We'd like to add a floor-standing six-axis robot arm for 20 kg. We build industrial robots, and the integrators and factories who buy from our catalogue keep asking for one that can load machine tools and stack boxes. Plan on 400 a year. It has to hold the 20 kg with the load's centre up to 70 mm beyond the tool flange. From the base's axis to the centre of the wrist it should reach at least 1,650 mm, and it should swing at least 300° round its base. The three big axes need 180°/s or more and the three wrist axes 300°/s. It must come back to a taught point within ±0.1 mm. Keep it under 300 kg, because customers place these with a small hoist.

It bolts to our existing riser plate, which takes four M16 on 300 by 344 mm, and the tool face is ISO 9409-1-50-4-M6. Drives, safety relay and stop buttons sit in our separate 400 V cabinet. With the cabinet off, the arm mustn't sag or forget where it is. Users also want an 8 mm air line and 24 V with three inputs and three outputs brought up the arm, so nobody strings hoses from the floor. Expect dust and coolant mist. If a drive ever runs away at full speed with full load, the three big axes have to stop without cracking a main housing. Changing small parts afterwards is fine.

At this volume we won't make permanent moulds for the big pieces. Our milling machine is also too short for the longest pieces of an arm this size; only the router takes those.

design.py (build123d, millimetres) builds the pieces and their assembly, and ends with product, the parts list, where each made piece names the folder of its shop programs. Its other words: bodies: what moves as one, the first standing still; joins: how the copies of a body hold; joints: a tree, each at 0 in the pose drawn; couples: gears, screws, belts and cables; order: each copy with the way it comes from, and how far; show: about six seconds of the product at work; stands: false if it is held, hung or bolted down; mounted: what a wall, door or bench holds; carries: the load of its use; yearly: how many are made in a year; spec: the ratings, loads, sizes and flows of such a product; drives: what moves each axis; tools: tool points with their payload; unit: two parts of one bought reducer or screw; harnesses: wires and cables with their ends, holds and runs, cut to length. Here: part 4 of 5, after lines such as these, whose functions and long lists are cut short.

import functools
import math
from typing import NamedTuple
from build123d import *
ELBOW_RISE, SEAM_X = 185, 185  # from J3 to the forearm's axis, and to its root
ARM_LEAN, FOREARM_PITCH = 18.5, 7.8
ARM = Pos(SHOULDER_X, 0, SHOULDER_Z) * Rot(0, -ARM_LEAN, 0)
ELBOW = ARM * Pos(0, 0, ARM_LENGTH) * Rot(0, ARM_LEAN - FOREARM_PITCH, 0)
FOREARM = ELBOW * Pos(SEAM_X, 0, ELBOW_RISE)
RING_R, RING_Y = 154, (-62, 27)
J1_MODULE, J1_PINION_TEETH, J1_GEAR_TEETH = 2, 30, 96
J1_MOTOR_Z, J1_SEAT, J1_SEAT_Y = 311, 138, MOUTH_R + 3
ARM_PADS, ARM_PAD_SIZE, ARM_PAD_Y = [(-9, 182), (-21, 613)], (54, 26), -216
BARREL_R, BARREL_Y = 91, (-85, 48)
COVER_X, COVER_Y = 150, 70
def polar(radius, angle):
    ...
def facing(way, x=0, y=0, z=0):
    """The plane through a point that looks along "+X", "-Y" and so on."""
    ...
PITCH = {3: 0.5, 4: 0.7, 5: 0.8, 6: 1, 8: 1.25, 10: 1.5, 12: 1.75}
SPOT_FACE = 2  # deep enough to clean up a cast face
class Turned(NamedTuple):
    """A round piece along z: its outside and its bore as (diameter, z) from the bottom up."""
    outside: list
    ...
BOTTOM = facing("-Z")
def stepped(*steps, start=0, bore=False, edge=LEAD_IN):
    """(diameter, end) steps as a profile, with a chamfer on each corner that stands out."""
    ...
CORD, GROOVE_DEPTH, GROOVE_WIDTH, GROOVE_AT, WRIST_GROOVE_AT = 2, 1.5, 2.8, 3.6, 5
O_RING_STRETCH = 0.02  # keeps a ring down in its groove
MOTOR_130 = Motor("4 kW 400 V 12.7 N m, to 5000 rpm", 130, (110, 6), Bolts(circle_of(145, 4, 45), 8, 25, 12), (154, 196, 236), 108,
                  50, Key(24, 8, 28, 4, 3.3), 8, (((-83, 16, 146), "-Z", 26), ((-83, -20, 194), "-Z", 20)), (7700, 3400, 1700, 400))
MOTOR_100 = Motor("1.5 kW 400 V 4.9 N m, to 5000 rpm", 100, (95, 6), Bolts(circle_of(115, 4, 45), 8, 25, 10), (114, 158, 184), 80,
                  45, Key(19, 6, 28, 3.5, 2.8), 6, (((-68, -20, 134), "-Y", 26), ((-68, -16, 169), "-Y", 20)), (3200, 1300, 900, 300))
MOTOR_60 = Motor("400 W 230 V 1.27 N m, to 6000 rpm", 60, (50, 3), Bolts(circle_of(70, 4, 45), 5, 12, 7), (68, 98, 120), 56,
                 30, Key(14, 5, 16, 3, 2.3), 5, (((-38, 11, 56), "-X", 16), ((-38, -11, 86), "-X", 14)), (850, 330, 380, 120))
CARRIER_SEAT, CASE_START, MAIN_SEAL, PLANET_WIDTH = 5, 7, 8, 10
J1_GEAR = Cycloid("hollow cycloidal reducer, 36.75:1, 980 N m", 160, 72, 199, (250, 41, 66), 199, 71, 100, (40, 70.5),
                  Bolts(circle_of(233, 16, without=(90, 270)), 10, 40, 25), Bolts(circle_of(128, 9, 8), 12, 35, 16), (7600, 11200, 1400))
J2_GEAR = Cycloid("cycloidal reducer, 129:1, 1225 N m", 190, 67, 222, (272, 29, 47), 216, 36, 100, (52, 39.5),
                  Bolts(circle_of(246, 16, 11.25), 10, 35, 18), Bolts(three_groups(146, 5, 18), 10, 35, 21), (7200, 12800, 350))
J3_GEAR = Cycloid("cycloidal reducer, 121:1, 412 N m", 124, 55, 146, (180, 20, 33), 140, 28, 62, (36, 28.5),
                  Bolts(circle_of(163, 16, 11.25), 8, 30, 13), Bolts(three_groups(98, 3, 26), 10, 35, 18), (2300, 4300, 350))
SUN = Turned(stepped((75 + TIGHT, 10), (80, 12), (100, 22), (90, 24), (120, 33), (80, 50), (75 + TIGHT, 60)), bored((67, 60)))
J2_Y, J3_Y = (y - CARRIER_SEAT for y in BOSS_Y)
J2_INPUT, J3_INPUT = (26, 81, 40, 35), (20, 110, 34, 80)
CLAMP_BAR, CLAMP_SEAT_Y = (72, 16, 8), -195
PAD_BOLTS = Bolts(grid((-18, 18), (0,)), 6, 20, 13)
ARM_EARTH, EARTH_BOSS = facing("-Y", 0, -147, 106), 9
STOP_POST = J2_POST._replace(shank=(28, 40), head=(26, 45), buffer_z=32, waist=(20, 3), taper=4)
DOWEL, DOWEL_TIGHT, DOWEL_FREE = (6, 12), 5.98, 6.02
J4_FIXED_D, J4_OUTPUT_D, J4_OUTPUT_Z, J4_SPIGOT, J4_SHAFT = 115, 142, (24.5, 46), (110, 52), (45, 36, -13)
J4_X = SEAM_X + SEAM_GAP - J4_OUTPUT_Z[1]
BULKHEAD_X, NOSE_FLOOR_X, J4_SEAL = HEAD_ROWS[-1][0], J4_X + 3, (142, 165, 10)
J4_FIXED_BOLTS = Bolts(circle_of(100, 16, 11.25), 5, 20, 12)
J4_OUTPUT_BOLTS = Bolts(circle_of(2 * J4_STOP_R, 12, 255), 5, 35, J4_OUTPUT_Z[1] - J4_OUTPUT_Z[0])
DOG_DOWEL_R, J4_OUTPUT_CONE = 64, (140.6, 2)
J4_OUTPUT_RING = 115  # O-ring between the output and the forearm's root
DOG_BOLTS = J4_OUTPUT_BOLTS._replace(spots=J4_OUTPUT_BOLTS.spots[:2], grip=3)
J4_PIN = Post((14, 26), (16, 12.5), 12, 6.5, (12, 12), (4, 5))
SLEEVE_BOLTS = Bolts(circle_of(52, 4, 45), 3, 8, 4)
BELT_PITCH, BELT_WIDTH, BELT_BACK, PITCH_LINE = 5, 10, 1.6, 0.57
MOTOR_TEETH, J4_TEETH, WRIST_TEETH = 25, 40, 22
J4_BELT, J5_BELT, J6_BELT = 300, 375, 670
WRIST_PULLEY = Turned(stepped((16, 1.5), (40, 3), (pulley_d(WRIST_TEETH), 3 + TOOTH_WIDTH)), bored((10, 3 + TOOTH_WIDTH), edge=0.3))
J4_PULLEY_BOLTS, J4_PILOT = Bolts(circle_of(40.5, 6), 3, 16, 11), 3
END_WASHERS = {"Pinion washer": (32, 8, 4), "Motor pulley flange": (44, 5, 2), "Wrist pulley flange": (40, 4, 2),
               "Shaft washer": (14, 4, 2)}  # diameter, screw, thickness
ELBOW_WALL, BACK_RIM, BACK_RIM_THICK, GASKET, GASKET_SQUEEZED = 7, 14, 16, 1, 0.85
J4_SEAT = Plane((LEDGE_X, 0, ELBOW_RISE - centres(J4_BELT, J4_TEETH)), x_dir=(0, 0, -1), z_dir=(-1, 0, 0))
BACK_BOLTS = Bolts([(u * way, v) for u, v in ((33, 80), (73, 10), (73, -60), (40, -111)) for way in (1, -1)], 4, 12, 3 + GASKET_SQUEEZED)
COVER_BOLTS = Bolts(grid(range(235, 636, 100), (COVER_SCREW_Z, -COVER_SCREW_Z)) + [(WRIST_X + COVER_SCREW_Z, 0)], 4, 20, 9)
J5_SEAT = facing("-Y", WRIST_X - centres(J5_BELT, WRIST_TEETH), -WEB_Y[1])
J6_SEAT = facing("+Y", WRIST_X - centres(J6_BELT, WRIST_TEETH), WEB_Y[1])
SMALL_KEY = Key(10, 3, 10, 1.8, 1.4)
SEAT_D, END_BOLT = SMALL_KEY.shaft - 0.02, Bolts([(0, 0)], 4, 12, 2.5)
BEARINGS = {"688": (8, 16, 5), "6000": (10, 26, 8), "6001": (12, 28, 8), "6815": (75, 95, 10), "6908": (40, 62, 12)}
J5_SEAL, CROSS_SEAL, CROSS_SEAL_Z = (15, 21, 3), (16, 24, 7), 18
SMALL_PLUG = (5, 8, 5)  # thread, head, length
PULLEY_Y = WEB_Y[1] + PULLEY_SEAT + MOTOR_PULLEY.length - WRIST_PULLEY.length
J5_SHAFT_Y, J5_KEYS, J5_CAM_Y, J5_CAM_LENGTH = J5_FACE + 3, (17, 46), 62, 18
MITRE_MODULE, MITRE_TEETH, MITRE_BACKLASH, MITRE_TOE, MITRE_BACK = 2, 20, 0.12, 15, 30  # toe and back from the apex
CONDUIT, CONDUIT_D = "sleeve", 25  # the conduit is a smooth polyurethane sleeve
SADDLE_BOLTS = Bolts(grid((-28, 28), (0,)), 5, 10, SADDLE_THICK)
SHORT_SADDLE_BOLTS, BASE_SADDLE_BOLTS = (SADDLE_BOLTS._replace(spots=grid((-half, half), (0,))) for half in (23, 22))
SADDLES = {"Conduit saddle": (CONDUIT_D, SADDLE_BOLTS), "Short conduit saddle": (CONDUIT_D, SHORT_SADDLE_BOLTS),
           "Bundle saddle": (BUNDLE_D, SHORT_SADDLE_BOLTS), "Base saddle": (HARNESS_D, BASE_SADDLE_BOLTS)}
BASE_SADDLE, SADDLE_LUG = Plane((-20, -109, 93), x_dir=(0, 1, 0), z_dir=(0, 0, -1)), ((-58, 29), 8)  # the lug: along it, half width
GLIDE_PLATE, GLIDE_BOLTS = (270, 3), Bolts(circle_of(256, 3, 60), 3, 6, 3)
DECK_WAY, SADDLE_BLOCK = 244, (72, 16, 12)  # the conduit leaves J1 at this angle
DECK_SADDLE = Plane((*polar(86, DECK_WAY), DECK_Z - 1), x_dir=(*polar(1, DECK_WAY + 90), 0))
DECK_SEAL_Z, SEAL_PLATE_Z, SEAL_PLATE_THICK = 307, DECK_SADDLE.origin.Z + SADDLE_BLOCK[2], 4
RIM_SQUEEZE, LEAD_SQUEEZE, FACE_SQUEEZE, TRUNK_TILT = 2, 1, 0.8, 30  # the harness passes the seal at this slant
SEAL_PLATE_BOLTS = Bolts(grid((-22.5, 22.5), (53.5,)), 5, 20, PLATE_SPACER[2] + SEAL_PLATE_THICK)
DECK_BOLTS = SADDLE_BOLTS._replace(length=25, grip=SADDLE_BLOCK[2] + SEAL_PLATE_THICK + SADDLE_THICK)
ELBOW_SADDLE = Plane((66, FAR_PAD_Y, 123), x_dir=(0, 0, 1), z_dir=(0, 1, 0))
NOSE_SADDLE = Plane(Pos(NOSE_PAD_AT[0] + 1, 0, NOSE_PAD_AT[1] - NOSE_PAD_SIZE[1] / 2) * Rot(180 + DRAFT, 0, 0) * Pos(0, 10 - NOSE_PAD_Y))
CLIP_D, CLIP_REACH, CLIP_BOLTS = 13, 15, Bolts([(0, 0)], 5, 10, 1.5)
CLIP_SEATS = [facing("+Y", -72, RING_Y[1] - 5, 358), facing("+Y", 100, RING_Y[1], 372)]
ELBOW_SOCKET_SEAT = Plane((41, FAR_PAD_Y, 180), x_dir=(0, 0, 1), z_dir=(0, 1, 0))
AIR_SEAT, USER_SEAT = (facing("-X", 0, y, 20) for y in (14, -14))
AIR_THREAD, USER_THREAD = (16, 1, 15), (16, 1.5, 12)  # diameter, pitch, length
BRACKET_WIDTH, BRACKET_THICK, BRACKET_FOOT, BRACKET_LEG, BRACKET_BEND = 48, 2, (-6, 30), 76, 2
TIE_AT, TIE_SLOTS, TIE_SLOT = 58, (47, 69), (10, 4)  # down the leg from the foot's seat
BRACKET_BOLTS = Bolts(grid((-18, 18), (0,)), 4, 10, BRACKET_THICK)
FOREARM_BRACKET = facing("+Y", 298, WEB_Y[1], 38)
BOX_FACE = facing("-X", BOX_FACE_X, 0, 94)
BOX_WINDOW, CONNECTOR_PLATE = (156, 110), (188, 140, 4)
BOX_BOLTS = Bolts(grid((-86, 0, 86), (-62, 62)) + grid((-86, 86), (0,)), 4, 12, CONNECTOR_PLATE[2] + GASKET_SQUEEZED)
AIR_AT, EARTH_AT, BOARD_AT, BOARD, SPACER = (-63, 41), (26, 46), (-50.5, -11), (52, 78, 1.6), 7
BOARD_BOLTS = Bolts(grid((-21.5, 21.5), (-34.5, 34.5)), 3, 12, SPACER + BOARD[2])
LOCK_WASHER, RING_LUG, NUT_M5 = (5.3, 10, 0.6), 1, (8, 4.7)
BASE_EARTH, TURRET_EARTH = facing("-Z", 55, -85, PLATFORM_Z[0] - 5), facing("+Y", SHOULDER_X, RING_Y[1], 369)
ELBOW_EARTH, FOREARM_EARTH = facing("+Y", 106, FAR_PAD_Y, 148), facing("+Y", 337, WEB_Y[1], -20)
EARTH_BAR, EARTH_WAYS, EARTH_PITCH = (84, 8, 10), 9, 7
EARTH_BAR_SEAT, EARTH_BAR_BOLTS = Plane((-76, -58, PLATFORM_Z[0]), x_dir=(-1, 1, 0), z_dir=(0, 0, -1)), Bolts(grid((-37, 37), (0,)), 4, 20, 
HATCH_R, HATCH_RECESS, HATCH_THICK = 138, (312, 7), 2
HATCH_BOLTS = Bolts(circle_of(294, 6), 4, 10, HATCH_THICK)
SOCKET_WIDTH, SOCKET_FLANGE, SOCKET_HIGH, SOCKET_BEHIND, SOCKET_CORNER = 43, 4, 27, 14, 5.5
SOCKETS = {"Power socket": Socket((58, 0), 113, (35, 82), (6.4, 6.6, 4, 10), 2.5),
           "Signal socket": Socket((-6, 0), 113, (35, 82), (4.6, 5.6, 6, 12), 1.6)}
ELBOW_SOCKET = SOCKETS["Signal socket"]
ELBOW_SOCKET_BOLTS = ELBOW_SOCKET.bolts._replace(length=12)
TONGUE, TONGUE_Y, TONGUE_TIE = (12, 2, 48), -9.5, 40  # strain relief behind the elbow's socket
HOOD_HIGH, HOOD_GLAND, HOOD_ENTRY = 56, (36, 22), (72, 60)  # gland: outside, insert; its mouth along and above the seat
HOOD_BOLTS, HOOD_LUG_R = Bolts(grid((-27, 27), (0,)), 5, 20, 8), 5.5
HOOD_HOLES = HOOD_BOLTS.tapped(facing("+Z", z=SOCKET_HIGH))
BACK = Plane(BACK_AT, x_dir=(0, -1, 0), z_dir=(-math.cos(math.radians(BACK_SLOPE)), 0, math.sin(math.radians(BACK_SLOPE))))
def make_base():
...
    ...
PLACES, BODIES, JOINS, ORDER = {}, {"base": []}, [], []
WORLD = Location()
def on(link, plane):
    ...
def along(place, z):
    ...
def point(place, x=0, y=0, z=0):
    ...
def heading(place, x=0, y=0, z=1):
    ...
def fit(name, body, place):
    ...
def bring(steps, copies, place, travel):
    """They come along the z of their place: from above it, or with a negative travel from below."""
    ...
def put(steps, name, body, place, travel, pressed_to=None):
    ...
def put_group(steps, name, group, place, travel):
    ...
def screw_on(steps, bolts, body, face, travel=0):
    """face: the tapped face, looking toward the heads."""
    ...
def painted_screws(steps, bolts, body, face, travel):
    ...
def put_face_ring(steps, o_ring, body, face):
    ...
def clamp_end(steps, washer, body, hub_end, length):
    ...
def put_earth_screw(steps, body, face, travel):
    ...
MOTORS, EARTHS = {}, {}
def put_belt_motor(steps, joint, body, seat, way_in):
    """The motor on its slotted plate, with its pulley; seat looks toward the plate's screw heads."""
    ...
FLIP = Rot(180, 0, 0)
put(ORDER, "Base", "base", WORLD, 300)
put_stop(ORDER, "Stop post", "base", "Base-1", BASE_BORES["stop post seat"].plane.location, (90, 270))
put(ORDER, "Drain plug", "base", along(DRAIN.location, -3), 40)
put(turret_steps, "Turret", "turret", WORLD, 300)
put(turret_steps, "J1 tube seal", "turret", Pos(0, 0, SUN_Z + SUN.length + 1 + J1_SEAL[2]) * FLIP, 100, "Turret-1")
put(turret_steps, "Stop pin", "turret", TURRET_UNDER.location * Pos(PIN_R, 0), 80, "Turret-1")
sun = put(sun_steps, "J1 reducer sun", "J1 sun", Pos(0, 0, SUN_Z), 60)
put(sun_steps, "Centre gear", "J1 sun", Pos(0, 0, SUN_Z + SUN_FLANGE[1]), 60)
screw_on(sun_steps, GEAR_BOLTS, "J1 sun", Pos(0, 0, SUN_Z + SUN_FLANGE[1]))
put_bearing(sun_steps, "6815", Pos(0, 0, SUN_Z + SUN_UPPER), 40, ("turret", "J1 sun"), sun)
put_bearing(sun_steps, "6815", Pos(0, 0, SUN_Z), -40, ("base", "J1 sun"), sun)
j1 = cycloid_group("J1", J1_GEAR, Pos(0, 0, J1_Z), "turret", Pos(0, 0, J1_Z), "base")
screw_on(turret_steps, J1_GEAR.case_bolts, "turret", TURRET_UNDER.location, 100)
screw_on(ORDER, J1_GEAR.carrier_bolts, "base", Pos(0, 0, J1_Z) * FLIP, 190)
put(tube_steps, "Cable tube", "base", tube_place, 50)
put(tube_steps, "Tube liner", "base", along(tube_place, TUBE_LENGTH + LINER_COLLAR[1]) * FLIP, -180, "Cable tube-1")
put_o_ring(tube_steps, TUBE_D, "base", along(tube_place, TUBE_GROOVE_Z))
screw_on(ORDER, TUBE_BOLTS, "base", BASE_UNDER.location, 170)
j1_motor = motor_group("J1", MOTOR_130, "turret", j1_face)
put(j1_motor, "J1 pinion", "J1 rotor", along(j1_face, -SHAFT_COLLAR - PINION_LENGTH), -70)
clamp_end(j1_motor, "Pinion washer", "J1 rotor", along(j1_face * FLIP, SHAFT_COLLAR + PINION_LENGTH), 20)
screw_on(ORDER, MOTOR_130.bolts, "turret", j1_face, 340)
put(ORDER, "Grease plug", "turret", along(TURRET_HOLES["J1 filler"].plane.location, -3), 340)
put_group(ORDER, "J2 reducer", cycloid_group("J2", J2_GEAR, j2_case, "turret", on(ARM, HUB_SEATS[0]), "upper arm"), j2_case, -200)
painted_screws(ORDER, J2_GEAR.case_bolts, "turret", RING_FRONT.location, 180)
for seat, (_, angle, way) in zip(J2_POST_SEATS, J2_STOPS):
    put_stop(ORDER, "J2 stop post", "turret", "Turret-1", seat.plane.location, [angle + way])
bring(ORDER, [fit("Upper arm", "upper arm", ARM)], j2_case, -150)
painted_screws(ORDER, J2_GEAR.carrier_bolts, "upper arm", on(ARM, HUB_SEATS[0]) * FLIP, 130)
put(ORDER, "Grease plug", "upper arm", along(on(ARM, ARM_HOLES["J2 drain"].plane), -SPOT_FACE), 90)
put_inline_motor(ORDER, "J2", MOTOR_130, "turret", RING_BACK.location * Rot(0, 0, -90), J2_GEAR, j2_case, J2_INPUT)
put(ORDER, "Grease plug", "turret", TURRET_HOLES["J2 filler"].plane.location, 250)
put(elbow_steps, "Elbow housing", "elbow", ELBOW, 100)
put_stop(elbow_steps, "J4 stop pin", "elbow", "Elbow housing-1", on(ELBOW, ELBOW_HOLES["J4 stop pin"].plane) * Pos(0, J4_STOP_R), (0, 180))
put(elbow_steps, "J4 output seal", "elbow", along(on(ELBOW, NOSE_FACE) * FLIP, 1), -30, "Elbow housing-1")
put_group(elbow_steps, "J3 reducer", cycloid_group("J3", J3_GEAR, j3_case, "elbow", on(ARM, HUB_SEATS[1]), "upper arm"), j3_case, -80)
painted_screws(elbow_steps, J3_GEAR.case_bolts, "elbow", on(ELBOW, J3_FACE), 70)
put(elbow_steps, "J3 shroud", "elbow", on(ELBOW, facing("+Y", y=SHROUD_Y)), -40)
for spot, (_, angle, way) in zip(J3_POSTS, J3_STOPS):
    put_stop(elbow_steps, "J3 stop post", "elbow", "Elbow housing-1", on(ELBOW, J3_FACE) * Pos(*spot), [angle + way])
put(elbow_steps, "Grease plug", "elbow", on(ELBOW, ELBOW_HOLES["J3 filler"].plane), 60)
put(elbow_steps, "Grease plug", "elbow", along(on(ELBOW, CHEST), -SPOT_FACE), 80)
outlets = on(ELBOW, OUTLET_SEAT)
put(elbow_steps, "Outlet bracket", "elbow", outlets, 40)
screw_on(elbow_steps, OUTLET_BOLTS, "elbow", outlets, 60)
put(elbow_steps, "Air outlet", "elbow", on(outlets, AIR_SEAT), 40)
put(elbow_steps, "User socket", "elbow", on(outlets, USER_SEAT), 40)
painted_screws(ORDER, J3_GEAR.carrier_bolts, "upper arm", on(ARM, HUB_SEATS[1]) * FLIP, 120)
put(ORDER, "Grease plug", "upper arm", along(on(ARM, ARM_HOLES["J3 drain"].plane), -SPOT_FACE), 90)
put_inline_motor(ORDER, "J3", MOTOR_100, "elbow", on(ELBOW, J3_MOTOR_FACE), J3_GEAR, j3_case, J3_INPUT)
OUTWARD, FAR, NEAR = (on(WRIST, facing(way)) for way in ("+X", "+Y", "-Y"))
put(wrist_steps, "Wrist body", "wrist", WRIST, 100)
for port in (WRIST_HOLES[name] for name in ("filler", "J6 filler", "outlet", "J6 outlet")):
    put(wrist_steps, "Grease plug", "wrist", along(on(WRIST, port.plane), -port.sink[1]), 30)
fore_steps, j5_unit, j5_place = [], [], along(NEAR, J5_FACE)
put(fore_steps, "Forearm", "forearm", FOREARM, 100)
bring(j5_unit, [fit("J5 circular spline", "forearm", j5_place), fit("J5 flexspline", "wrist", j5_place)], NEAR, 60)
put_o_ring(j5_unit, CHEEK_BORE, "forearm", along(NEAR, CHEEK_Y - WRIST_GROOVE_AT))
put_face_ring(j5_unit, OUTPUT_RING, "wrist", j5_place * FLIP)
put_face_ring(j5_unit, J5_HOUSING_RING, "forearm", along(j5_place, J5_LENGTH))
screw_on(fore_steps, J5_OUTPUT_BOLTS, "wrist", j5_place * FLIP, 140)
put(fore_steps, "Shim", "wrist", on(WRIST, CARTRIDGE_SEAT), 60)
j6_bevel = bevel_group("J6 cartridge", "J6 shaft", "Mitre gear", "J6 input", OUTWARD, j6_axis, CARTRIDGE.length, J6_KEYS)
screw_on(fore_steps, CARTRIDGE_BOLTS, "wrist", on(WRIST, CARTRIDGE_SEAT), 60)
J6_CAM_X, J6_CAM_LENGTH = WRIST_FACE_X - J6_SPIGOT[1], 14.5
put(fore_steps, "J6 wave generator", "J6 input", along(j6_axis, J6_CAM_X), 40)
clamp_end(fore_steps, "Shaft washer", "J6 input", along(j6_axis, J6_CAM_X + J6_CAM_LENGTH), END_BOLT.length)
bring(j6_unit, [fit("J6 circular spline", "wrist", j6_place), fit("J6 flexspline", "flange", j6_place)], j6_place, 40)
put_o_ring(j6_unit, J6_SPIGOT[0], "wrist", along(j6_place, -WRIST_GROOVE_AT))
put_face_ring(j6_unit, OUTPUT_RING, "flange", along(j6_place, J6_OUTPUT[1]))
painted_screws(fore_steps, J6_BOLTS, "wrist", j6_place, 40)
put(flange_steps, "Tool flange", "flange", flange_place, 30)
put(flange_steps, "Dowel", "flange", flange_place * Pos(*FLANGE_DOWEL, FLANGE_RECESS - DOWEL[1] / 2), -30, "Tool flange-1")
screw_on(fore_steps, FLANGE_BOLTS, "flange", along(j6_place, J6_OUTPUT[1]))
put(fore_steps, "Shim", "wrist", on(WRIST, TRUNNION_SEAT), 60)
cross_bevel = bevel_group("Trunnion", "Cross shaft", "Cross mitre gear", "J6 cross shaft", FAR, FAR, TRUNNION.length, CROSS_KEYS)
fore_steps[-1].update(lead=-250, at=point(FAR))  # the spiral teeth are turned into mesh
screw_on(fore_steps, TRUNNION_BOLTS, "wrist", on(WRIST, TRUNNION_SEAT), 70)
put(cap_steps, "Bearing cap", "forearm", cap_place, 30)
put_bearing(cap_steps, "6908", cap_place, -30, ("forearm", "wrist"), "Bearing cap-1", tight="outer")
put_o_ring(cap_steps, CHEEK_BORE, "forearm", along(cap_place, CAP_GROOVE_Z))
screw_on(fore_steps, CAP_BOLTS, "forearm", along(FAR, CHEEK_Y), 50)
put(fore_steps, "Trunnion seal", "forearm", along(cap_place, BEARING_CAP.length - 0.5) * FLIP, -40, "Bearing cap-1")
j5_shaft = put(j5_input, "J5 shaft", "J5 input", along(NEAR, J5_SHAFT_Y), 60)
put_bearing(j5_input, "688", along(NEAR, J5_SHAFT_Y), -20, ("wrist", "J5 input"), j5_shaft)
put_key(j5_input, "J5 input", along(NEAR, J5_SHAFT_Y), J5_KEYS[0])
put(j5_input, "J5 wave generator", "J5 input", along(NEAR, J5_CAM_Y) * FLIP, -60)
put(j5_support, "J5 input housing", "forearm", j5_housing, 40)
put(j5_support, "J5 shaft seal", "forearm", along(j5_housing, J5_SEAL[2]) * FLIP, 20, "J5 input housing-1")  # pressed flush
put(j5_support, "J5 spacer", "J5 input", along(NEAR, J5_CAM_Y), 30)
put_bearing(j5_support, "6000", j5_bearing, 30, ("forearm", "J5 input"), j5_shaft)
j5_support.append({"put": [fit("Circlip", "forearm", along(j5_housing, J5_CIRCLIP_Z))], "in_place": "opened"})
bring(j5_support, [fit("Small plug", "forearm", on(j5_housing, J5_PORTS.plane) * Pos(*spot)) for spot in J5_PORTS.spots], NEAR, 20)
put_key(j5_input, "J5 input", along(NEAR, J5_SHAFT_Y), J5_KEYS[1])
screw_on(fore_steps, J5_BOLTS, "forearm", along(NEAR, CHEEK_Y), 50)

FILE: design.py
for joint, side, body, seat, name in (("J5", NEAR, "J5 input", J5_SEAT, "J5 pulley"), ("J6", FAR, "J6 cross shaft", J6_SEAT, "Wrist pulley")):
    put(fore_steps, name, body, along(side, PULLEY_Y), 40)
    clamp_end(fore_steps, "Wrist pulley flange", body, along(side, PULLEY_Y + WRIST_PULLEY.length), END_BOLT.length)
    put_belt_motor(fore_steps, joint, "forearm", on(FOREARM, seat), {"from": heading(side), "travel": 170})
put(fore_steps, "Cable bracket", "forearm", on(FOREARM, FOREARM_BRACKET), 120)
screw_on(fore_steps, BRACKET_BOLTS, "forearm", on(FOREARM, FOREARM_BRACKET), 50)

# ---- J4; the wrist harness passes through its belt, which is changed over the insert of the elbow's socket
j4_unit, j4_place = [], on(ELBOW, facing("+X", J4_X, 0, ELBOW_RISE))
bring(j4_unit, [fit("J4 circular spline", "elbow", j4_place), fit("J4 flexspline", "forearm", j4_place),
                fit("J4 wave generator", "J4 input", j4_place)], j4_place, 80)
put_face_ring(j4_unit, J4_OUTPUT_RING, "forearm", along(j4_place, J4_OUTPUT_Z[1]))
put(j4_unit, "J4 pulley", "J4 input", along(j4_place, J4_SHAFT[2] + J4_PILOT) * FLIP, 40)
screw_on(j4_unit, J4_PULLEY_BOLTS, "J4 input", along(j4_place, J4_SHAFT[2]) * FLIP)
put(j4_unit, "Cable sleeve", "forearm", along(j4_place, J4_SPIGOT[1] + SLEEVE_BOLTS.grip) * FLIP, -110)
screw_on(j4_unit, SLEEVE_BOLTS, "forearm", along(j4_place, J4_SPIGOT[1]))
put_group(fore_steps, "J4 unit", j4_unit, j4_place, -40)
root = on(FOREARM, ROOT_FACE) * Rot(0, 0, 180)
screw_on(fore_steps, J4_OUTPUT_BOLTS._replace(spots=J4_OUTPUT_BOLTS.spots[2:]), "forearm", root, 100)
dog_steps, dog_place = [], along(root, J4_OUTPUT_BOLTS.grip)
put(dog_steps, "J4 dog", "forearm", dog_place, 30)
put(dog_steps, "Dowel", "forearm", dog_place * Pos(0, -DOG_DOWEL_R, -DOWEL[1] / 2), -30, "J4 dog-1")
put_group(fore_steps, "J4 dog", dog_steps, root, 80)
screw_on(fore_steps, DOG_BOLTS, "forearm", dog_place, 100)
put_group(ORDER, "forearm", fore_steps, j4_place, 120)
screw_on(ORDER, J4_FIXED_BOLTS, "elbow", j4_place * FLIP, 250)
past_the_pulley = [[round(v * reach, 3) for v in heading(ELBOW, *way)] for way, reach in (((-1, 0, 0), 28), ((0, 0, 1), 20), ((-1, 0, 0), 200))]
put_belt_motor(ORDER, "J4", "elbow", on(ELBOW, J4_SEAT), {"path": past_the_pulley})
BEFORE_WRIST_WIRING = ORDER[-1]["put"][-1]

# ---- what closes on the wrist harness once it is laid
elbow_socket = on(ELBOW, ELBOW_SOCKET_SEAT)
put(ORDER, "Elbow socket", "elbow", elbow_socket, 80)
screw_on(ORDER, ELBOW_SOCKET_BOLTS, "elbow", elbow_socket, 60)
put_earth_screw(ORDER, "forearm", on(FOREARM, FOREARM_EARTH), 40)

# ---- the arm harness is laid with the base open, and its tails are drawn out through the rear window and its gasket
put(ORDER, "Earth bar", "base", EARTH_BAR_SEAT.location, 170)
screw_on(ORDER, EARTH_BAR_BOLTS, "base", EARTH_BAR_SEAT.location, 170)
BEFORE_ARM_WIRING = put(ORDER, "Plate gasket", "base", BOX_FACE.location, 30)

# ---- what closes on the arm harness once it is laid
ORDER.append({"put": [fit("Base saddle", "base", BASE_SADDLE.location)], "path": [[0, 0, -30], [0, 20, 0], [0, 0, -90]]})
screw_on(ORDER, BASE_SADDLE_BOLTS, "base", BASE_SADDLE.location, 120)
put_earth_screw(ORDER, "base", along(BASE_EARTH.location, -SPOT_FACE), 170)
put_earth_screw(ORDER, "turret", TURRET_EARTH.location, 260)
put_earth_screw(ORDER, "upper arm", along(on(ARM, ARM_EARTH), -SPOT_FACE), 90)
put_earth_screw(ORDER, "elbow", on(ELBOW, ELBOW_EARTH), 60)
# each arm clamp is screwed round the conduit outside its pocket, drawn in with it, and fixed from outside through the pad
for end, (pad_x, pad_z), to_pocket in zip(("lower", "upper"), ARM_PADS, ((-7, 3, -82), (5, 0, 127))):
    bar, clamp = on(ARM, facing("+Y", pad_x, CLAMP_SEAT_Y, pad_z)), []
    put(clamp, "Clamp bar", "upper arm", bar, 20)
    put(clamp, "Conduit saddle", "upper arm", along(bar, CLAMP_BAR[2]), 40)
    screw_on(clamp, SADDLE_BOLTS._replace(length=8), "upper arm", along(bar, CLAMP_BAR[2]), 50)
    way_out = [point(Rot(0, -ARM_LEAN, 0), *to_pocket), [0, -90, 0]]
    ORDER += [{"group": f"{end} arm clamp", "steps": clamp}, {"put": [f"@{end} arm clamp"], "path": way_out}]
    painted_screws(ORDER, PAD_BOLTS, "upper arm", bar * FLIP, 40)
deck_seal = Pos(0, 0, (DECK_SEAL_Z + SEAL_PLATE_Z) / 2) * Rot(0, 0, DECK_WAY)
for half in (deck_seal, deck_seal * Rot(0, 180, 0)):
    ORDER.append({"put": [fit("Deck seal", "turret", half)], "path": [[0, 0, 30], [0, -250, 0]]})
put(ORDER, "Saddle block", "turret", DECK_SADDLE.location, 50)
bring(ORDER, [fit("Plate spacer", "turret", Pos(x, y, J1_MOTOR_Z)) for x, y in SEAL_PLATE_BOLTS.spots], WORLD, 340)
ORDER.append({"put": [fit("Seal plate", "turret", Pos(0, 0, SEAL_PLATE_Z))], "path": [[0, 0, 5], [0, -250, 0]]})
screw_on(ORDER, SEAL_PLATE_BOLTS, "turret", SEAL_PLATE_HOLES.plane.location, 340)
put(ORDER, "Conduit saddle", "turret", along(DECK_SADDLE.location, SADDLE_BLOCK[2] + SEAL_PLATE_THICK), 50)
screw_on(ORDER, DECK_BOLTS, "turret", DECK_SADDLE.location, 50)
for name, face in (("Short conduit saddle", on(ELBOW, NOSE_SADDLE)), ("Bundle saddle", on(ELBOW, ELBOW_SADDLE))):
    put(ORDER, name, "elbow", face, 50)
    screw_on(ORDER, SADDLES[name][1], "elbow", face, 50)
for seat in CLIP_SEATS:
    put(ORDER, "Cable clip", "turret", seat.location, 18)
    screw_on(ORDER, CLIP_BOLTS, "turret", seat.location, 60)
put(ORDER, "Elbow plug", "elbow", elbow_socket, 60)
screw_on(ORDER, HOOD_BOLTS, "elbow", along(elbow_socket, SOCKET_HIGH), 80)

# ---- the connector plate is wired in front of its window, with the earth lug under washer and nut, and is screwed on last
panel_steps, panel = [], along(BOX_FACE.location, GASKET_SQUEEZED)
panel_out, panel_in = along(panel, CONNECTOR_PLATE[2]), panel * Pos(*BOARD_AT) * FLIP
put(panel_steps, "Connector plate", "base", panel, 30)
for name, socket in SOCKETS.items():
    put(panel_steps, name, "base", panel_out * Pos(*socket.at), 50)
    screw_on(panel_steps, socket.bolts, "base", panel_out * Pos(*socket.at), 40)
put(panel_steps, "Air union", "base", panel_out * Pos(*AIR_AT), 50)
bring(panel_steps, [fit("Board spacer", "base", panel_in * Pos(*spot)) for spot in BOARD_BOLTS.spots], panel_in, 30)
put(panel_steps, "Battery board", "base", along(panel_in, SPACER), 30)
screw_on(panel_steps, BOARD_BOLTS, "base", panel_in)
earth = panel * Pos(*EARTH_AT) * FLIP
put(panel_steps, "Earth stud", "base", panel_out * Pos(*EARTH_AT), 40)
put(panel_steps, "Earth lock washer", "base", along(earth, RING_LUG), 30)
put(panel_steps, "Earth nut", "base", along(earth, RING_LUG + LOCK_WASHER[2]), 30)
put_group(ORDER, "connector plate", panel_steps, panel, 60)
screw_on(ORDER, BOX_BOLTS, "base", BOX_FACE.location, 50)

# ---- covers; the hatch and the side covers are bedded on liquid gasket, which is left out
hatch_steps, hatch = [], BOTTOM.offset(-HATCH_RECESS[1]).location
put(hatch_steps, "Base hatch", "base", hatch, 30)
put(hatch_steps, "Glide plate", "base", hatch * FLIP, 30)
screw_on(hatch_steps, GLIDE_BOLTS, "base", hatch * FLIP)
put_group(ORDER, "hatch", hatch_steps, hatch, 30)
screw_on(ORDER, HATCH_BOLTS, "base", hatch)
put(ORDER, "Elbow gasket", "elbow", on(ELBOW, BACK), 40)
put(ORDER, "Elbow cover", "elbow", along(on(ELBOW, BACK), GASKET_SQUEEZED), 40)
painted_screws(ORDER, BACK_BOLTS, "elbow", on(ELBOW, BACK), 40)
for place in (FOREARM, FOREARM * FLIP):
    face = on(place, facing("+Y", y=COVER_Y))
    bring(ORDER, [fit("Side cover", "forearm", place)], face, 50)
    painted_screws(ORDER, COVER_BOLTS, "forearm", face, 50)

# ================================================================ wiring
# Drives, fuses, safety relay and stop buttons are in the cabinet; a stop or the cell's gate cuts the drives and lets the brakes close.
# Earth runs only over the sockets' own earth contacts, PE1 and PE2, which make first, break last, and bond their housings and hoods.
#   X1: to the connector plate, and to the earth bar in the base
#   earth bar: a wire each to base, turret, upper arm, elbow housing, the motors of J1 to J3, and X3
#   X3: to the forearm, and through a crimped splice to the motors of J4 to J6
# Rails, all from the cabinet but the last:
#   400 V three-phase from drives 1 to 3 (10, 10 and 4.5 A), 230 V from drives 4 to 6 (2.8 A each): socket X1, three cores an axis
#   24 V from six brake outputs (0.9, 0.9, 0.7 and three of 0.3 A): X1, a pair an axis
#   5 V and RS-485 from each drive to its encoder (0.15 A): socket X2, a screened cable an axis
#   24 V 1 A, three outputs and three inputs for the tool: X2, one screened cable to the user socket on the elbow
#   3.6 V from the battery board (0.1 mA an encoder): joins each encoder cable at X2
# The arm harness ends in plug X3 on the elbow. From there the wrist harness serves J4 to J6 inside the sealed castings.
# Motors and brakes take fine-stranded single cores of 1 mm2 or more, which bear the joints' twist; outside the castings all lie in sleeves.
# Every signal is screened. Each encoder's screen has a contact of its own, and is earthed in the cabinet; the tool cable's lies on the shells.
# joint: mm2 of the phases and their earth, phase current, brake current
MOTOR_CORES = {"J1": (2.5, 10, 0.9), "J2": (2.5, 10, 0.9), "J3": (1, 4.5, 0.7), **dict.fromkeys(("J4", "J5", "J6"), (1, 2.8, 0.3))}
USER_CORES = [("24V", "brown", 1), ("0V", "blue", 1), ("OUT1", "white", 0.3), ("OUT2", "green", 0.3), ("OUT3", "yellow", 0.3),
              ("IN1", "grey", 0.01), ("IN2", "pink", 0.01), ("IN3", "red", 0.01)]
ENCODER_CABLE = ("6x0.14 screened twisted-pair torsion robot cable", 5)
X3_ENCODERS = 37  # three empty rows lie between power and signals


def earth_end(casting, body, out):
    return {"on": f"{casting}-1", "by": "ring M5", "at": point(EARTHS[body]), "out": out, "row": heading(EARTHS[body])}


def outlet_end(seat, thread, **what):
    return {**what, "at": point(on(outlets, seat), z=-thread[2]), "out": heading(ELBOW, 1, 0, 0)}


def core(mm2, colour="green-yellow"):
    return f"{mm2} mm2 {colour} flex 600 V"


def cable(kind, d, cores, start, start_pins, end, first_pin=1):
    return {"kind": kind, "d": d, "from": start, "to": end,
            "cores": [[net, str(pin), str(first_pin + k), colour, amps] for k, (pin, (net, colour, amps)) in enumerate(zip(start_pins, cores))]}


ARM_ENDS = {
    "battery": {"board": "Battery board-1", "ref": "J1"},
    "plate earth": {"on": "Earth stud-1", "by": "ring M5", "at": point(earth), "out": [0, 0, 1], "row": heading(earth)},
    "base earth": earth_end("Base", "base", [-1, 0, 0]),
    "earth bar": {"on": "Earth bar-1", "by": "ferrule", "at": point(EARTH_BAR_SEAT.location, 0, -EARTH_BAR[1] / 2, EARTH_BAR[2] / 2),
                  "out": heading(EARTH_BAR_SEAT.location, 0, -1, 0), "row": heading(EARTH_BAR_SEAT.location, 1, 0, 0), "pitch": EARTH_PITCH},
    "turret earth": earth_end("Turret", "turret", [-1, 0, 0]),
    "arm earth": earth_end("Upper arm", "upper arm", heading(ARM)),
    "elbow earth": earth_end("Elbow housing", "elbow", heading(ELBOW, z=-1)),
    "air in": {"on": "Air union-1", "by": "fitting", "at": point(panel_out, *AIR_AT, -AIR_THREAD[2]), "out": heading(panel, z=-1)},
    "air out": outlet_end(AIR_SEAT, AIR_THREAD, on="Air outlet-1", by="fitting"),
    "user": outlet_end(USER_SEAT, USER_THREAD, on="Outlet bracket-1", drawn="User socket-1", by="M12 8", fitted_in_place=True),
    "X3": {"on": "Elbow socket-1", "drawn": "Elbow plug-1", "by": "heavy-duty 72", "amps": 10, "at": point(elbow_socket, 0, *HOOD_ENTRY),
           "out": heading(elbow_socket, 0, 1, 0), "fitted_in_place": True, "keyed": "the only hood; it mates with the wrist harness's X3"},
}
for end, ways, amps, (name, socket) in zip(("X1", "X2"), (40, 72), (16, 10), SOCKETS.items()):
    ARM_ENDS[end] = {"on": "Connector plate-1", "drawn": f"{name}-1", "by": f"heavy-duty {ways}", "amps": amps,
                     "at": point(panel_out, *socket.at, -SOCKET_BEHIND), "out": heading(panel, z=-1), "keyed": "unlike inserts"}
for end in ("X1", "X2", "air in", "battery", "plate earth"):
    ARM_ENDS[end]["after"] = "Earth stud-1"
WRIST_ENDS = {
    "X3": {"on": "Elbow housing-1", "drawn": "Elbow socket-1", "by": "heavy-duty 72", "amps": 10,
           "at": point(elbow_socket, z=-SOCKET_BEHIND), "out": heading(elbow_socket, z=-1), "keyed": "male insert, fixed in its housing"},
    "forearm earth": earth_end("Forearm", "forearm", heading(FOREARM, -1, 0, 0)),
    "earth splice": {"by": "splice", "body": "elbow", "at": point(ELBOW, 41, 25, 232), "along": heading(ELBOW)},
}
ARM_WIRES = [["PE", "X1.PE1", "plate earth.1", core(2.5)], ["PE", "X1.PE2", "earth bar.1", core(2.5)], ["PE", "earth bar.2", "base earth.1", core(2.5)]]
ARM_WIRES += [["PE", f"earth bar.{way}", end, core(1.5)] for way, end in enumerate(("turret earth.1", "arm earth.1", "elbow earth.1", "X3.PE1"), 3)]
WRIST_WIRES, WRIST_CABLES = [["PE", "X3.PE1", "forearm earth.1", core(1.5)], ["PE", "X3.PE2", "earth splice.1", core(1.5)]], []
ARM_CABLES = [{"kind": "black PU hose 8x6", "d": 8, "from": "air in", "to": "air out"},
              cable("8x0.14 screened torsion robot cable", 5.8, [(f"TOOL {net}", *rest) for net, *rest in USER_CORES], "X2", range(61, 69), "user")]
for k, (joint, (mm2, amps, brake_amps)) in enumerate(MOTOR_CORES.items()):
    motor, face, (stator, _, brake, encoder) = MOTORS[joint]
    in_wrist = motor is MOTOR_60
    plugs = ((stator, "Mini-Fit 2x3"), (brake, "Micro-Fit 2x4")) if in_wrist else ((brake, "M23 8"), (encoder, "M17 7"))
    for end, (copy, plug), (mouth, way, _) in zip((f"{joint} power", f"{joint} encoder"), plugs, motor.sockets):
        (WRIST_ENDS if in_wrist else ARM_ENDS)[end] = {"on": copy, "by": plug, "at": point(face, *mouth), "out": heading(on(face, facing(way))),
                                                       "row": heading(on(face, facing(way)), 1, 0, 0), "keyed": "axis labels and lead lengths"}
    # net, pin of the motor's plug, core, current; pin 2 is the plug's earth contact
    power = [("U", 1, core(mm2, "brown"), amps), ("V", 4, core(mm2, "black"), amps), ("W", 3, core(mm2, "grey"), amps),
             ("BK+", 5, core(1, "red"), brake_amps), ("BK-", 6, core(1, "blue"), brake_amps)]
    signals = [(f"{joint} 5V", "red", 0.15), (f"{joint} 0V", "black", 0.15), (f"{joint} SD+", "blue", 0.02), (f"{joint} SD-", "violet", 0.02),
               ("VBAT", "orange", 0.001), ("GND", "white", 0.001), (f"{joint} ENCODER SCREEN", "screen", 0)]
    for way, (net, pin, *wire) in enumerate(power, len(power) * k + 1):
        at_motor, at_elbow = f"{joint} power.{pin}", f"X3.{way - 3 * len(power)}"
        ARM_WIRES.append([f"{joint} {net}", f"X1.{way}", at_elbow if in_wrist else at_motor, *wire])
        if in_wrist:
            WRIST_WIRES.append([f"{joint} {net}", at_elbow, at_motor, *wire])
    if in_wrist:
        signals_to = ("X3", X3_ENCODERS + 7 * (k - 3))
        WRIST_WIRES.append(["PE", "earth splice.1", f"{joint} power.2", core(mm2)])
        WRIST_CABLES.append(cable(*ENCODER_CABLE, signals, "X3", range(signals_to[1], 73), f"{joint} encoder"))
    else:
        signals_to = (f"{joint} encoder",)
        ARM_WIRES.append(["PE", f"earth bar.{7 + k}", f"{joint} power.2", core(mm2)])
    ARM_CABLES.append(cable(*ENCODER_CABLE, signals, "X2", range(7 * k + 1, 7 * k + 8), *signals_to))
    ARM_WIRES += [["VBAT", f"battery.{2 * k + 1}", f"X2.{7 * k + 5}", "AWG26 red", 0.001],
                  ["GND", f"battery.{2 * k + 2}", f"X2.{7 * k + 6}", "AWG26 black", 0.001]]


def saddle_hold(name, number=1):
    face = PLACES[name][number - 1]
    return {"by": f"{name}-{number}", "at": point(face, 0, 0, SADDLES[name][0] / 2), "along": heading(face, 0, 1, 0)}


def tie_hold(number, place, beside):
    return {"tie": f"Cable bracket-{number}", "at": point(place, 0, BRACKET_FOOT[1] + beside, -TIE_AT), "along": heading(place, 1, 0, 0)}

ARM_HOLDS = {
    "base": saddle_hold("Base saddle"),
    "seal": {"by": "Deck seal-1", "at": point(deck_seal), "along": heading(deck_seal * Rot(0, TRUNK_TILT, 0))},
    "deck": saddle_hold("Conduit saddle", 3),
    "arm foot": saddle_hold("Conduit saddle", 1),
    "arm head": saddle_hold("Conduit saddle", 2),
    "nose": saddle_hold("Short conduit saddle"),
    "elbow": saddle_hold("Bundle saddle"),
    **{f"clip {k}": {"by": f"Cable clip-{k}", "at": point(seat.location, 0, -CLIP_REACH, CLIP_D / 2 + CLIP_BOLTS.grip), "along": [1, 0, 0]}
       for k, seat in enumerate(CLIP_SEATS, 1)},
}
WRIST_HOLDS = {
    "socket": {"tie": "Elbow socket-1", "at": point(elbow_socket, z=-TONGUE_TIE), "along": heading(elbow_socket)},
    "forearm": tie_hold(1, on(FOREARM, FOREARM_BRACKET), 7.75),
}
SHOULDER_LOOP = [[-52, -135, 343], [-52, -175, 381], [-6, -205, 422], [67, -220, 466], [122, -215, 506], [131, -192, 552]]
ELBOW_LOOP = [(-15, -178, -112), (12, -208, -38), (40, -220, 47), (63, -202, 94), (97, -165, 111), (130, -112, 95), (152, -48, 76)]
# From the base's saddle the harness hangs in one bow, in a loose braid, and rises through the lined tube
BASE_BOW = [[*polar(radius, angle), z] for radius, angle, z in ((118, -60, 74), (120, -16, 54), (105, 26, 30), (62, 61, 42), (18, 67, 85))]


def covered(cover, *via):
    return {"via": list(via), "cover": cover}


ARM_RUNS = [
    # service loops: the connector plate draws out 80 mm, and the cells are changed from behind it
    covered("ties", "X1", 305, [-115, 64, 96], [-68, 25, 102], [-95, -35, 102], [-90, -92, 92], "base"),
    covered("ties", "X2", 280, [-130, 14, 80], [-75, 0, 74], [-100, -50, 78], [-85, -92, 82], "base"),
    ["air in", 265, [-145, -45, 50], [-95, -15, 46], [-68, -50, 50], [-65, -92, 72], "base"],
    ["battery", 60, "X2"], ["plate earth", 68, "X1"], ["base", 110, "base earth"],
    ["base", 130, "earth bar"],
    covered("braid", "base", 670, *BASE_BOW, [-4, 0, 160], [3, 7, 270], "seal"),
    covered("sleeve", "seal", 145, [-14, -8, 360], [-25, 25, 373], "clip 1"), covered("sleeve", "seal", 190, [-5, -10, 360], [35, 32, 378], "clip 2"),
    covered("sleeve", "clip 1", 235, [-140, 85, 350], "J1 power"), ["clip 1", 165, [-110, 70, 380], "J1 encoder"],
    covered("sleeve", "clip 2", 113, "J2 power"), ["clip 2", 165, "J2 encoder"], ["clip 2", 48, "turret earth"],
    covered("sleeve", "seal", 97, "deck"),
    covered(CONDUIT, "deck", 520, *SHOULDER_LOOP, "arm foot"),
    covered("braid", "arm foot", 440, "arm head"),
    ["arm foot", 150, point(ARM, 5, -170, 215), point(ARM, 14, -148, 205), point(ARM, 6, -146, 150), "arm earth"],
    covered(CONDUIT, "arm head", 590, *[point(ELBOW, *p) for p in ELBOW_LOOP], "nose"),
    covered("sleeve", "nose", 205, point(ELBOW, 165, 120, 95), point(ELBOW, 168, 145, 150), "X3"),
    covered("sleeve", "nose", 142, point(ELBOW, 125, 112, 100), "elbow"),
    ["elbow", 73, "air out"], ["elbow", 76, "user"], ["elbow", 85, "elbow earth"],
    covered("sleeve", "elbow", 228, point(ELBOW, -10, 150, 140), "J3 power"), ["elbow", 245, point(ELBOW, -10, 175, 135), "J3 encoder"],
]
WRIST_RUNS = [
    ["socket", 105, point(ELBOW, 32, 12, 204), "J4 power"], ["X3", 125, point(ELBOW, 10, 25, 205), "J4 encoder"],
    ["socket", 65, "earth splice"],
    # no cover through J4, so that each core and cable twists by itself
    ["X3", 26, "socket", 490, point(ELBOW, 85, 0, ELBOW_RISE), point(FOREARM, 30), "forearm"],
    ["forearm", 62, "J6 power"], ["forearm", 73, "J6 encoder"], ["forearm", 85, "forearm earth"],
    covered("braid", "forearm", 255, point(FOREARM, 365, -2, 40), point(FOREARM, 435, -2, 40), "J5 power"),
    ["forearm", 250, point(FOREARM, 365, 24, 40), point(FOREARM, 435, 26, 40), "J5 encoder"],
]
HARNESSES = [
    {"name": "Wrist harness", "after": BEFORE_WRIST_WIRING, "ends": WRIST_ENDS, "holds": WRIST_HOLDS, "runs": WRIST_RUNS,
     "wires": WRIST_WIRES, "cables": WRIST_CABLES},
    {"name": "Arm harness", "after": BEFORE_ARM_WIRING, "ends": ARM_ENDS, "holds": ARM_HOLDS, "runs": ARM_RUNS,
     "wires": ARM_WIRES, "cables": ARM_CABLES},
]

# ================================================================ parts list
WHITE, GREY, BLACK = "#f2f2f4 paint", "#a3a8b4 paint", "black paint"
MADE = {
    "Base": ("cast iron", GREY),
    "Turret": ("ductile iron", WHITE),
    "Upper arm": ("ductile iron", WHITE),
    # elbow housing and forearm are solution treated and aged to T6 before they are milled
    **dict.fromkeys(("Elbow housing", "Elbow cover", "Forearm", "Side cover", "Wrist body"), ("aluminium A356", WHITE)),
    **dict.fromkeys(("Cable tube", "J5 shaft", "J5 spacer", "Cross shaft", "J6 shaft", "J6 spacer", "Trunnion", "J6 cartridge"),
                    ("steel C45", "steel")),
    **dict.fromkeys(("Stop post", "Stop pin", "J4 stop pin"), ("alloy steel 42CrMo4", "zinc steel")),
    **dict.fromkeys(("J2 stop post", "J3 stop post"), ("alloy steel 42CrMo4", WHITE)),
    "J3 shroud": ("aluminium 1050-H14", WHITE),
    **dict.fromkeys(("Seal plate", "Saddle block"), ("mild steel S235", WHITE)),
    **dict.fromkeys(("J4 dog", "Tool flange"), ("steel C45", "zinc steel")),
    **dict.fromkeys(("J5 input housing", "Bearing cap", "Motor pulley", "Wrist pulley", "J5 pulley", "J4 pulley"), ("aluminium 6061-T6", "aluminium")),
    **dict.fromkeys(("Cable sleeve", "Tube liner", "Glide plate"), ("acetal (POM)", "white plastic")),
    **dict.fromkeys(("Motor plate", "Clamp bar", "Outlet bracket", "Connector plate", "Base hatch", "Cable bracket", *END_WASHERS),
                    ("mild steel S235", "zinc steel")),
    "Shim": ("brass C260", "brass"),
    **dict.fromkeys(("Plate gasket", "Elbow gasket", "Deck seal"), ("rubber NBR", "light grey rubber")),
    "Battery board": ("FR4", "green"),
}
PIECES = {name: {"folder": name.lower().replace(" ", "_"), "material": material, "finish": finish}
          for name, (material, finish) in MADE.items()}


def buy(name, sold_as, material, finish, grams, *holes, stud=None):
    """holes: its tapped holes; stud: diameter, pitch and length of a thread that points to -z."""
    threads = [{"male": False, "d": h.d, "pitch": h.pitch, "from": point(h.plane.location, x, y), "to": point(h.plane.location, x, y, -h.depth)}
               for h in holes for x, y in h.spots]
    if stud:
        threads.append({"male": True, "d": stud[0], "pitch": stud[1], "from": [0, 0, 0], "to": [0, 0, -stud[2]]})
    PIECES[name] = {"bought": sold_as, "material": material, "finish": finish, "grams": grams, **({"threads": threads} if threads else {})}


for name in PLACES:
    kind, *_, size = name.split() * 2
    if kind in ("Screw", "Painted"):
        PIECES[name] = {"bought": f"ISO4762 {size}", "finish": WHITE if kind == "Painted" else "blackened steel"}
    elif kind == "O-ring":
        buy(name, f"O-ring NBR 70, {round(int(size) * (1 - O_RING_STRETCH))} x {CORD}, stretched to {size}", "rubber NBR", "black rubber",
            round(int(size) / 80, 1))
# C3; the two 6815 are open and run in the reducer's grease, the others are sealed; single balls, cages and seals are left out
for number, grams in (("688", (1, 3)), ("6000", (5, 14)), ("6001", (6, 16)), ("6815", (50, 95)), ("6908", (38, 74))):
    for which, share in zip(("inner", "outer"), grams):
        buy(f"Bearing {number} {which} ring", f"BEARING {number}" if number in ("688", "6000", "6001") else
            "deep groove ball bearing {} {}x{}x{}".format(number, *BEARINGS[number]), "steel", "steel", share)
for motor in (MOTOR_130, MOTOR_100, MOTOR_60):
    for part, grams in zip(("stator", "rotor", "brake", "encoder"), motor.grams):
        buy(f"Motor {motor.frame} {part}", f"AC servo motor {motor.name}, with shaft seal, 24 V brake and absolute encoder", "steel",
            "steel" if part == "rotor" else BLACK, grams, *[motor_end(motor)] * (part == "rotor"))
for joint, gear, finish in (("J1", J1_GEAR, "steel"), ("J2", J2_GEAR, WHITE), ("J3", J3_GEAR, WHITE)):
    buy(f"{joint} reducer case", gear.name, "steel", finish, gear.grams[0])
    buy(f"{joint} reducer carrier", gear.name, "steel", "steel", gear.grams[1], gear.carrier_bolts.tapped(BOTTOM))
buy("J1 reducer sun", J1_GEAR.name, "steel", "steel", J1_GEAR.grams[2], SUN_HOLES)
buy("J2 input gear", J2_GEAR.name, "steel", "steel", J2_GEAR.grams[2])
buy("J3 input gear", J3_GEAR.name, "steel", "steel", J3_GEAR.grams[2])
for name, part, teeth, grams in (("Centre gear", "centre gear", J1_GEAR_TEETH, 2580), ("J1 pinion", "input gear", J1_PINION_TEETH, 470)):
    buy(name, f"the J1 reducer maker's {part}, module {J1_MODULE}, {teeth} teeth, case-hardened, teeth ground to ISO grade 6", "steel", "steel", grams)
for name, hand in (("Mitre gear", "right"), ("Cross mitre gear", "left")):
    buy(name, f"spiral mitre gear, module {MITRE_MODULE}, {MITRE_TEETH} teeth, {hand} hand, case-hardened, teeth ground", "steel", "steel", 65)
J4_UNIT = "hollow strain wave reducer size 32, 50:1, 76 N m, with sealed crossed-roller bearing"
J5_UNIT = "strain wave reducer size 20, 80:1, 44 N m, with sealed crossed-roller bearing"
J6_UNIT = "strain wave reducer size 20, 50:1, 33 N m, with sealed crossed-roller bearing"
buy("J4 circular spline", J4_UNIT, "steel", "steel", 1450, J4_FIXED_HOLES)
buy("J4 flexspline", J4_UNIT, "steel", "steel", 1350, J4_SLEEVE_HOLES)
buy("J4 wave generator", J4_UNIT, "steel", "steel", 500, J4_SHAFT_HOLES)
buy("J5 circular spline", J5_UNIT, "steel", "steel", 520)
buy("J5 flexspline", J5_UNIT, "steel", "steel", 250, J5_OUTPUT_HOLES)
buy("J5 wave generator", J5_UNIT, "steel", "steel", 120)
buy("J6 circular spline", J6_UNIT, "steel", "blackened steel", 430)
buy("J6 flexspline", J6_UNIT, "steel", "blackened steel", 360, J6_OUTPUT_HOLES)
buy("J6 wave generator", J6_UNIT, "steel", "steel", 115)
SEALS = {"J1 tube seal": J1_SEAL, "J4 output seal": J4_SEAL, "Trunnion seal": (40, 55, 7), "J5 shaft seal": J5_SEAL, "Cross shaft seal": CROSS_SEAL,
         **{f"{joint} output seal": (gear.carrier_d, gear.carrier_d + 2 * MAIN_SEAL, MAIN_SEAL)
            for joint, gear in (("J1", J1_GEAR), ("J2", J2_GEAR), ("J3", J3_GEAR))}}
for name, sizes in SEALS.items():
    buy(name, "radial shaft seal {}x{}x{} NBR".format(*sizes), "rubber NBR", "black rubber", 1.2 if sizes is J5_SEAL else sizes[0] // 3)
for joint, length in (("J4", J4_BELT), ("J5", J5_BELT), ("J6", J6_BELT)):
    buy(f"{joint} belt", f"toothed belt HTD {length}-5M-{BELT_WIDTH}", "rubber CR", "black rubber", length // 25)
buy("Key", "parallel key DIN 6885 A 3x3x10", "steel", "steel", 0.66)
buy("Motor key", "parallel key DIN 6885 A 5x5x16", "steel", "steel", 2.9)
buy("Support ring", "hardened support ring DIN 988 SS 14x20x1.5", "spring steel", "steel", 1.9)
buy("Dowel", "hardened dowel pin ISO 8734 6x12", "steel", "steel", 2.6)
buy("Circlip", "circlip for bores DIN 472 26x1.2", "spring steel", "blackened steel", 1.9)
for name, sizes, grams in (("Buffer", STOP_POST, 14), ("J4 buffer", J4_PIN, 2.5)):
    thread, length = sizes.stud
    buy(name, "polyurethane buffer {}x{}, 90 Shore A, on a steel M{} stud".format(*sizes.buffer, thread), "TPU", "light grey plastic", grams,
        stud=(thread, PITCH[thread], length))
buy("Grease plug", "screw plug DIN 908 M10x1 with captive sealing ring", "steel", WHITE, 7, stud=(10, 1, 8))
buy("Small plug", "screw plug M5 with captive sealing ring", "steel", "zinc steel", 1.7, stud=(SMALL_PLUG[0], PITCH[5], SMALL_PLUG[2]))
buy("Drain plug", "screw plug DIN 908 M16x1.5 with captive sealing ring", "steel", GREY, 24, stud=(16, 1.5, 12))
for (name, (d, bolts)), grams in zip(SADDLES.items(), (20, 17, 14, 15)):
    buy(name, f"plastic-coated two-hole saddle clamp {d} mm, holes {2 * bolts.spots[1][0]} apart", "steel", BLACK, grams)
buy("Cable clip", f"P-clip {CLIP_D} mm", "PA6", "black plastic", 2)
buy("User socket", "M12 panel socket, 8 poles, screened, IP67 at both ends, M16x1.5", "brass", "nickel", 30, stud=USER_THREAD)
for name in ("Air union", "Air outlet"):
    buy(name, "bulkhead push-in union for 8 mm hose, M16x1", "brass", "nickel", 36, stud=AIR_THREAD)
buy("Earth bar", f"earth terminal bar, {EARTH_WAYS} ways to 6 mm2, 63 A", "brass", "brass", 50)
buy("Plate spacer", "steel spacer sleeve 5.3x10x8", "steel", "zinc steel", 3.5)
buy("Power socket", "heavy-duty connector 16B, bulkhead housing with Han 40 EEE (HARTING 09320403001), 40 pins + PE, 16 A 500 V",
    "aluminium", "grey paint", 290)
buy("Signal socket", "heavy-duty connector 16B, bulkhead housing with Han 72 DD (HARTING 09160723001), 72 gold pins + PE, 10 A 250 V",
    "aluminium", "grey paint", 280)
buy("Elbow socket", "heavy-duty connector 16B, IP67 bulkhead housing with Han 72 DD (HARTING 09160723001), 72 gold pins + PE, 10 A 250 V, "
    "screw locking and strain relief", "aluminium", "grey paint", 300, HOOD_HOLES)
buy("Elbow plug", "heavy-duty connector 16B, IP67 side-entry hood with Han 72 DD (HARTING 09160723101), 72 gold contacts + PE, 10 A 250 V, "
    "and cable gland", "aluminium", "grey paint", 360)
buy("Board spacer", "nylon spacer 3.2x6x7", "PA6", "white plastic", 0.2)
buy("Earth lock washer", "serrated lock washer DIN 6798 A 5.3", "steel", "zinc steel", 0.3)
PIECES["Earth stud"] = {"bought": "ISO4762 M5x12"}
PIECES["Earth nut"] = {"bought": "ISO4032 M5"}
PIECES["Washer M4"] = {"bought": "ISO7089 M4"}


def placed(name, piece):
    return [place * piece for place in PLACES[name]]


def hinge(name, parent, child, place, limits=None):
    return {"name": name, "type": "hinge", "on": parent, "moves": child, "at": point(place), "axis": heading(place),
            **({"range": limits} if limits else {})}


def drive(joint, rated, peak, speed, **more):
    return {"joint": joint, "by": MOTORS[joint][2][:2], "rated": rated, "peak": peak, "speed": speed, "brake": True, **more}


ELBOW_DROP = round(ARM_LEAN - FOREARM_PITCH, 1)

if __name__ == "__main__":
    assembly = Compound(children=[
        *placed("Base", make_base()),  # Base
        *placed("Stop post", make_stop_post()),  # Stop post
        *placed("Turret", make_turret()),  # Turret
        *placed("Stop pin", make_stop_pin()),  # Stop pin
        *placed("Cable tube", make_cable_tube()),  # Cable tube
        *placed("Tube liner", make_tube_liner()),  # Tube liner
        *placed("Pinion washer", make_pinion_washer()),  # Pinion washer
        *placed("Upper arm", make_upper_arm()),  # Upper arm
        *placed("Clamp bar", make_clamp_bar()),  # Clamp bar
        *placed("Elbow housing", make_elbow_housing()),  # Elbow housing
        *placed("Wrist body", make_wrist_body()),  # Wrist body
        *placed("Forearm", make_forearm()),  # Forearm
        *placed("Shim", make_shim()),  # Shim
        *placed("J6 cartridge", make_j6_cartridge()),  # J6 cartridge
        *placed("J6 shaft", make_j6_shaft()),  # J6 shaft
        *placed("Shaft washer", make_shaft_washer()),  # Shaft washer
        *placed("Tool flange", make_tool_flange()),  # Tool flange
        *placed("Trunnion", make_trunnion()),  # Trunnion
        *placed("Cross shaft", make_cross_shaft()),  # Cross shaft
        *placed("Bearing cap", make_bearing_cap()),  # Bearing cap
        *placed("J5 shaft", make_j5_shaft()),  # J5 shaft
        *placed("J5 spacer", make_j5_spacer()),  # J5 spacer
        *placed("J5 input housing", make_j5_input_housing()),  # J5 input housing
        *placed("Wrist pulley", make_wrist_pulley()),  # Wrist pulley
        *placed("Wrist pulley flange", make_wrist_pulley_flange()),  # Wrist pulley flange
        *placed("Motor plate", make_motor_plate()),  # Motor plate
        *placed("Motor pulley", make_motor_pulley()),  # Motor pulley
        *placed("Motor pulley flange", make_motor_pulley_flange()),  # Motor pulley flange
        *placed("Cable bracket", make_cable_bracket()),  # Cable bracket
        *placed("J4 pulley", make_j4_pulley()),  # J4 pulley
        *placed("Cable sleeve", make_cable_sleeve()),  # Cable sleeve

        *placed("J4 dog", make_j4_dog()),  # J4 dog
        *placed("J4 stop pin", make_j4_stop_pin()),  # J4 stop pin
        *placed("Deck seal", make_deck_seal()),  # Deck seal
        *placed("Saddle block", make_saddle_block()),  # Saddle block
        *placed("Connector plate", make_connector_plate()),  # Connector plate
        *placed("Battery board", make_battery_board()),  # Battery board
        *placed("Plate gasket", make_plate_gasket()),  # Plate gasket
        *placed("Base hatch", make_base_hatch()),  # Base hatch
        *placed("Elbow gasket", make_elbow_gasket()),  # Elbow gasket
        *placed("Elbow cover", make_elbow_cover()),  # Elbow cover
        *placed("Side cover", make_side_cover()),  # Side cover
        *placed("J2 stop post", make_j2_stop_post()),  # J2 stop post
        *placed("J3 stop post", make_j3_stop_post()),  # J3 stop post
        *placed("J3 shroud", make_j3_shroud()),  # J3 shroud
        *placed("J5 pulley", make_j5_pulley()),  # J5 pulley
        *placed("J6 spacer", make_j6_spacer()),  # J6 spacer
        *placed("Seal plate", make_seal_plate()),  # Seal plate
        *placed("Glide plate", make_glide_plate()),  # Glide plate
        *placed("Outlet bracket", make_outlet_bracket()),  # Outlet bracket
        *placed("Air outlet", hex_fitting(AIR_THREAD, 19, (15, 16), 6)),  # Air outlet
        *placed("Air union", hex_fitting(AIR_THREAD, 19, (15, 16), 6)),  # Air union
        *placed("Base saddle", make_saddle(*SADDLES["Base saddle"])),  # Base saddle
        *placed("Board spacer", ring(3.2, 6, SPACER)),  # Board spacer
        *placed("Buffer", make_buffer(STOP_POST)),  # Buffer
        *placed("Bundle saddle", make_saddle(*SADDLES["Bundle saddle"])),  # Bundle saddle
        *placed("Cable clip", make_cable_clip()),  # Cable clip
        *placed("Centre gear", make_centre_gear()),  # Centre gear
        *placed("Circlip", make_circlip()),  # Circlip
        *placed("Conduit saddle", make_saddle(*SADDLES["Conduit saddle"])),  # Conduit saddle
        *placed("Cross mitre gear", make_mitre_gear(-1)),  # Cross mitre gear
        *placed("Cross shaft seal", make_lip_seal(*CROSS_SEAL)),  # Cross shaft seal
        *placed("Dowel", plain(Turned(stepped(DOWEL)))),  # Dowel
        *placed("Drain plug", make_plug(16, 22, 12)),  # Drain plug
        *placed("Earth bar", make_earth_bar()),  # Earth bar
        *placed("Earth lock washer", ring(*LOCK_WASHER)),  # Earth lock washer
        *placed("Earth nut", make_earth_nut()),  # Earth nut
        *placed("Earth stud", make_screw(5, 12)),  # Earth stud
        *placed("Elbow plug", make_elbow_plug()),  # Elbow plug
        *placed("Elbow socket", make_socket(ELBOW_SOCKET, screw_locked=True)),  # Elbow socket
        *placed("Grease plug", make_plug(10, 14, 8)),  # Grease plug
        *placed("J1 output seal", make_lip_seal(*SEALS["J1 output seal"])),  # J1 output seal
        *placed("J1 pinion", make_j1_pinion()),  # J1 pinion
        *placed("J1 reducer carrier", make_cycloid_carrier(J1_GEAR)),  # J1 reducer carrier
        *placed("J1 reducer case", make_cycloid_case(J1_GEAR)),  # J1 reducer case
        *placed("J1 reducer sun", plain(SUN, SUN_HOLES)),  # J1 reducer sun
        *placed("J1 tube seal", make_lip_seal(*SEALS["J1 tube seal"])),  # J1 tube seal
        *placed("J2 input gear", make_input_gear(J2_GEAR, MOTOR_130, J2_INPUT, RING_Y[1] - J2_Y)),  # J2 input gear
        *placed("J2 output seal", make_lip_seal(*SEALS["J2 output seal"])),  # J2 output seal
        *placed("J2 reducer carrier", make_cycloid_carrier(J2_GEAR)),  # J2 reducer carrier
        *placed("J2 reducer case", make_cycloid_case(J2_GEAR)),  # J2 reducer case
        *placed("J3 input gear", make_input_gear(J3_GEAR, MOTOR_100, J3_INPUT, BARREL_Y[1] - J3_Y)),  # J3 input gear
        *placed("J3 output seal", make_lip_seal(*SEALS["J3 output seal"])),  # J3 output seal
        *placed("J3 reducer carrier", make_cycloid_carrier(J3_GEAR)),  # J3 reducer carrier
        *placed("J3 reducer case", make_cycloid_case(J3_GEAR)),  # J3 reducer case
        *placed("J4 belt", make_belt(J4_BELT, J4_TEETH)),  # J4 belt
        *placed("J4 buffer", make_buffer(J4_PIN)),  # J4 buffer
        *placed("J4 circular spline", make_j4_circular_spline()),  # J4 circular spline
        *placed("J4 flexspline", make_j4_flexspline()),  # J4 flexspline
        *placed("J4 output seal", make_lip_seal(*SEALS["J4 output seal"])),  # J4 output seal
        *placed("J4 wave generator", make_j4_wave_generator()),  # J4 wave generator
        *placed("J5 belt", make_belt(J5_BELT, WRIST_TEETH)),  # J5 belt
        *placed("J5 circular spline", make_j5_circular_spline()),  # J5 circular spline
        *placed("J5 flexspline", make_j5_flexspline()),  # J5 flexspline
        *placed("J5 shaft seal", make_lip_seal(*J5_SEAL)),  # J5 shaft seal
        *placed("J5 wave generator", make_wave_generator(J5_CAM_LENGTH)),  # J5 wave generator
        *placed("J6 belt", make_belt(J6_BELT, WRIST_TEETH)),  # J6 belt
        *placed("J6 circular spline", make_j6_circular_spline()),  # J6 circular spline
        *placed("J6 flexspline", make_j6_flexspline()),  # J6 flexspline
        *placed("J6 wave generator", make_wave_generator(J6_CAM_LENGTH)),  # J6 wave generator
        *placed("Key", make_key(SMALL_KEY)),  # Key
        *placed("Mitre gear", make_mitre_gear(1)),  # Mitre gear
        *placed("Motor 60 brake", make_brake(MOTOR_60)),  # Motor 60 brake
        *placed("Motor 60 encoder", make_encoder(MOTOR_60)),  # Motor 60 encoder
        *placed("Motor 60 rotor", make_rotor(MOTOR_60)),  # Motor 60 rotor
        *placed("Motor 60 stator", make_stator(MOTOR_60)),  # Motor 60 stator
        *placed("Motor 100 brake", make_brake(MOTOR_100)),  # Motor 100 brake
        *placed("Motor 100 encoder", make_encoder(MOTOR_100)),  # Motor 100 encoder
        *placed("Motor 100 rotor", make_rotor(MOTOR_100)),  # Motor 100 rotor
        *placed("Motor 100 stator", make_stator(MOTOR_100)),  # Motor 100 stator
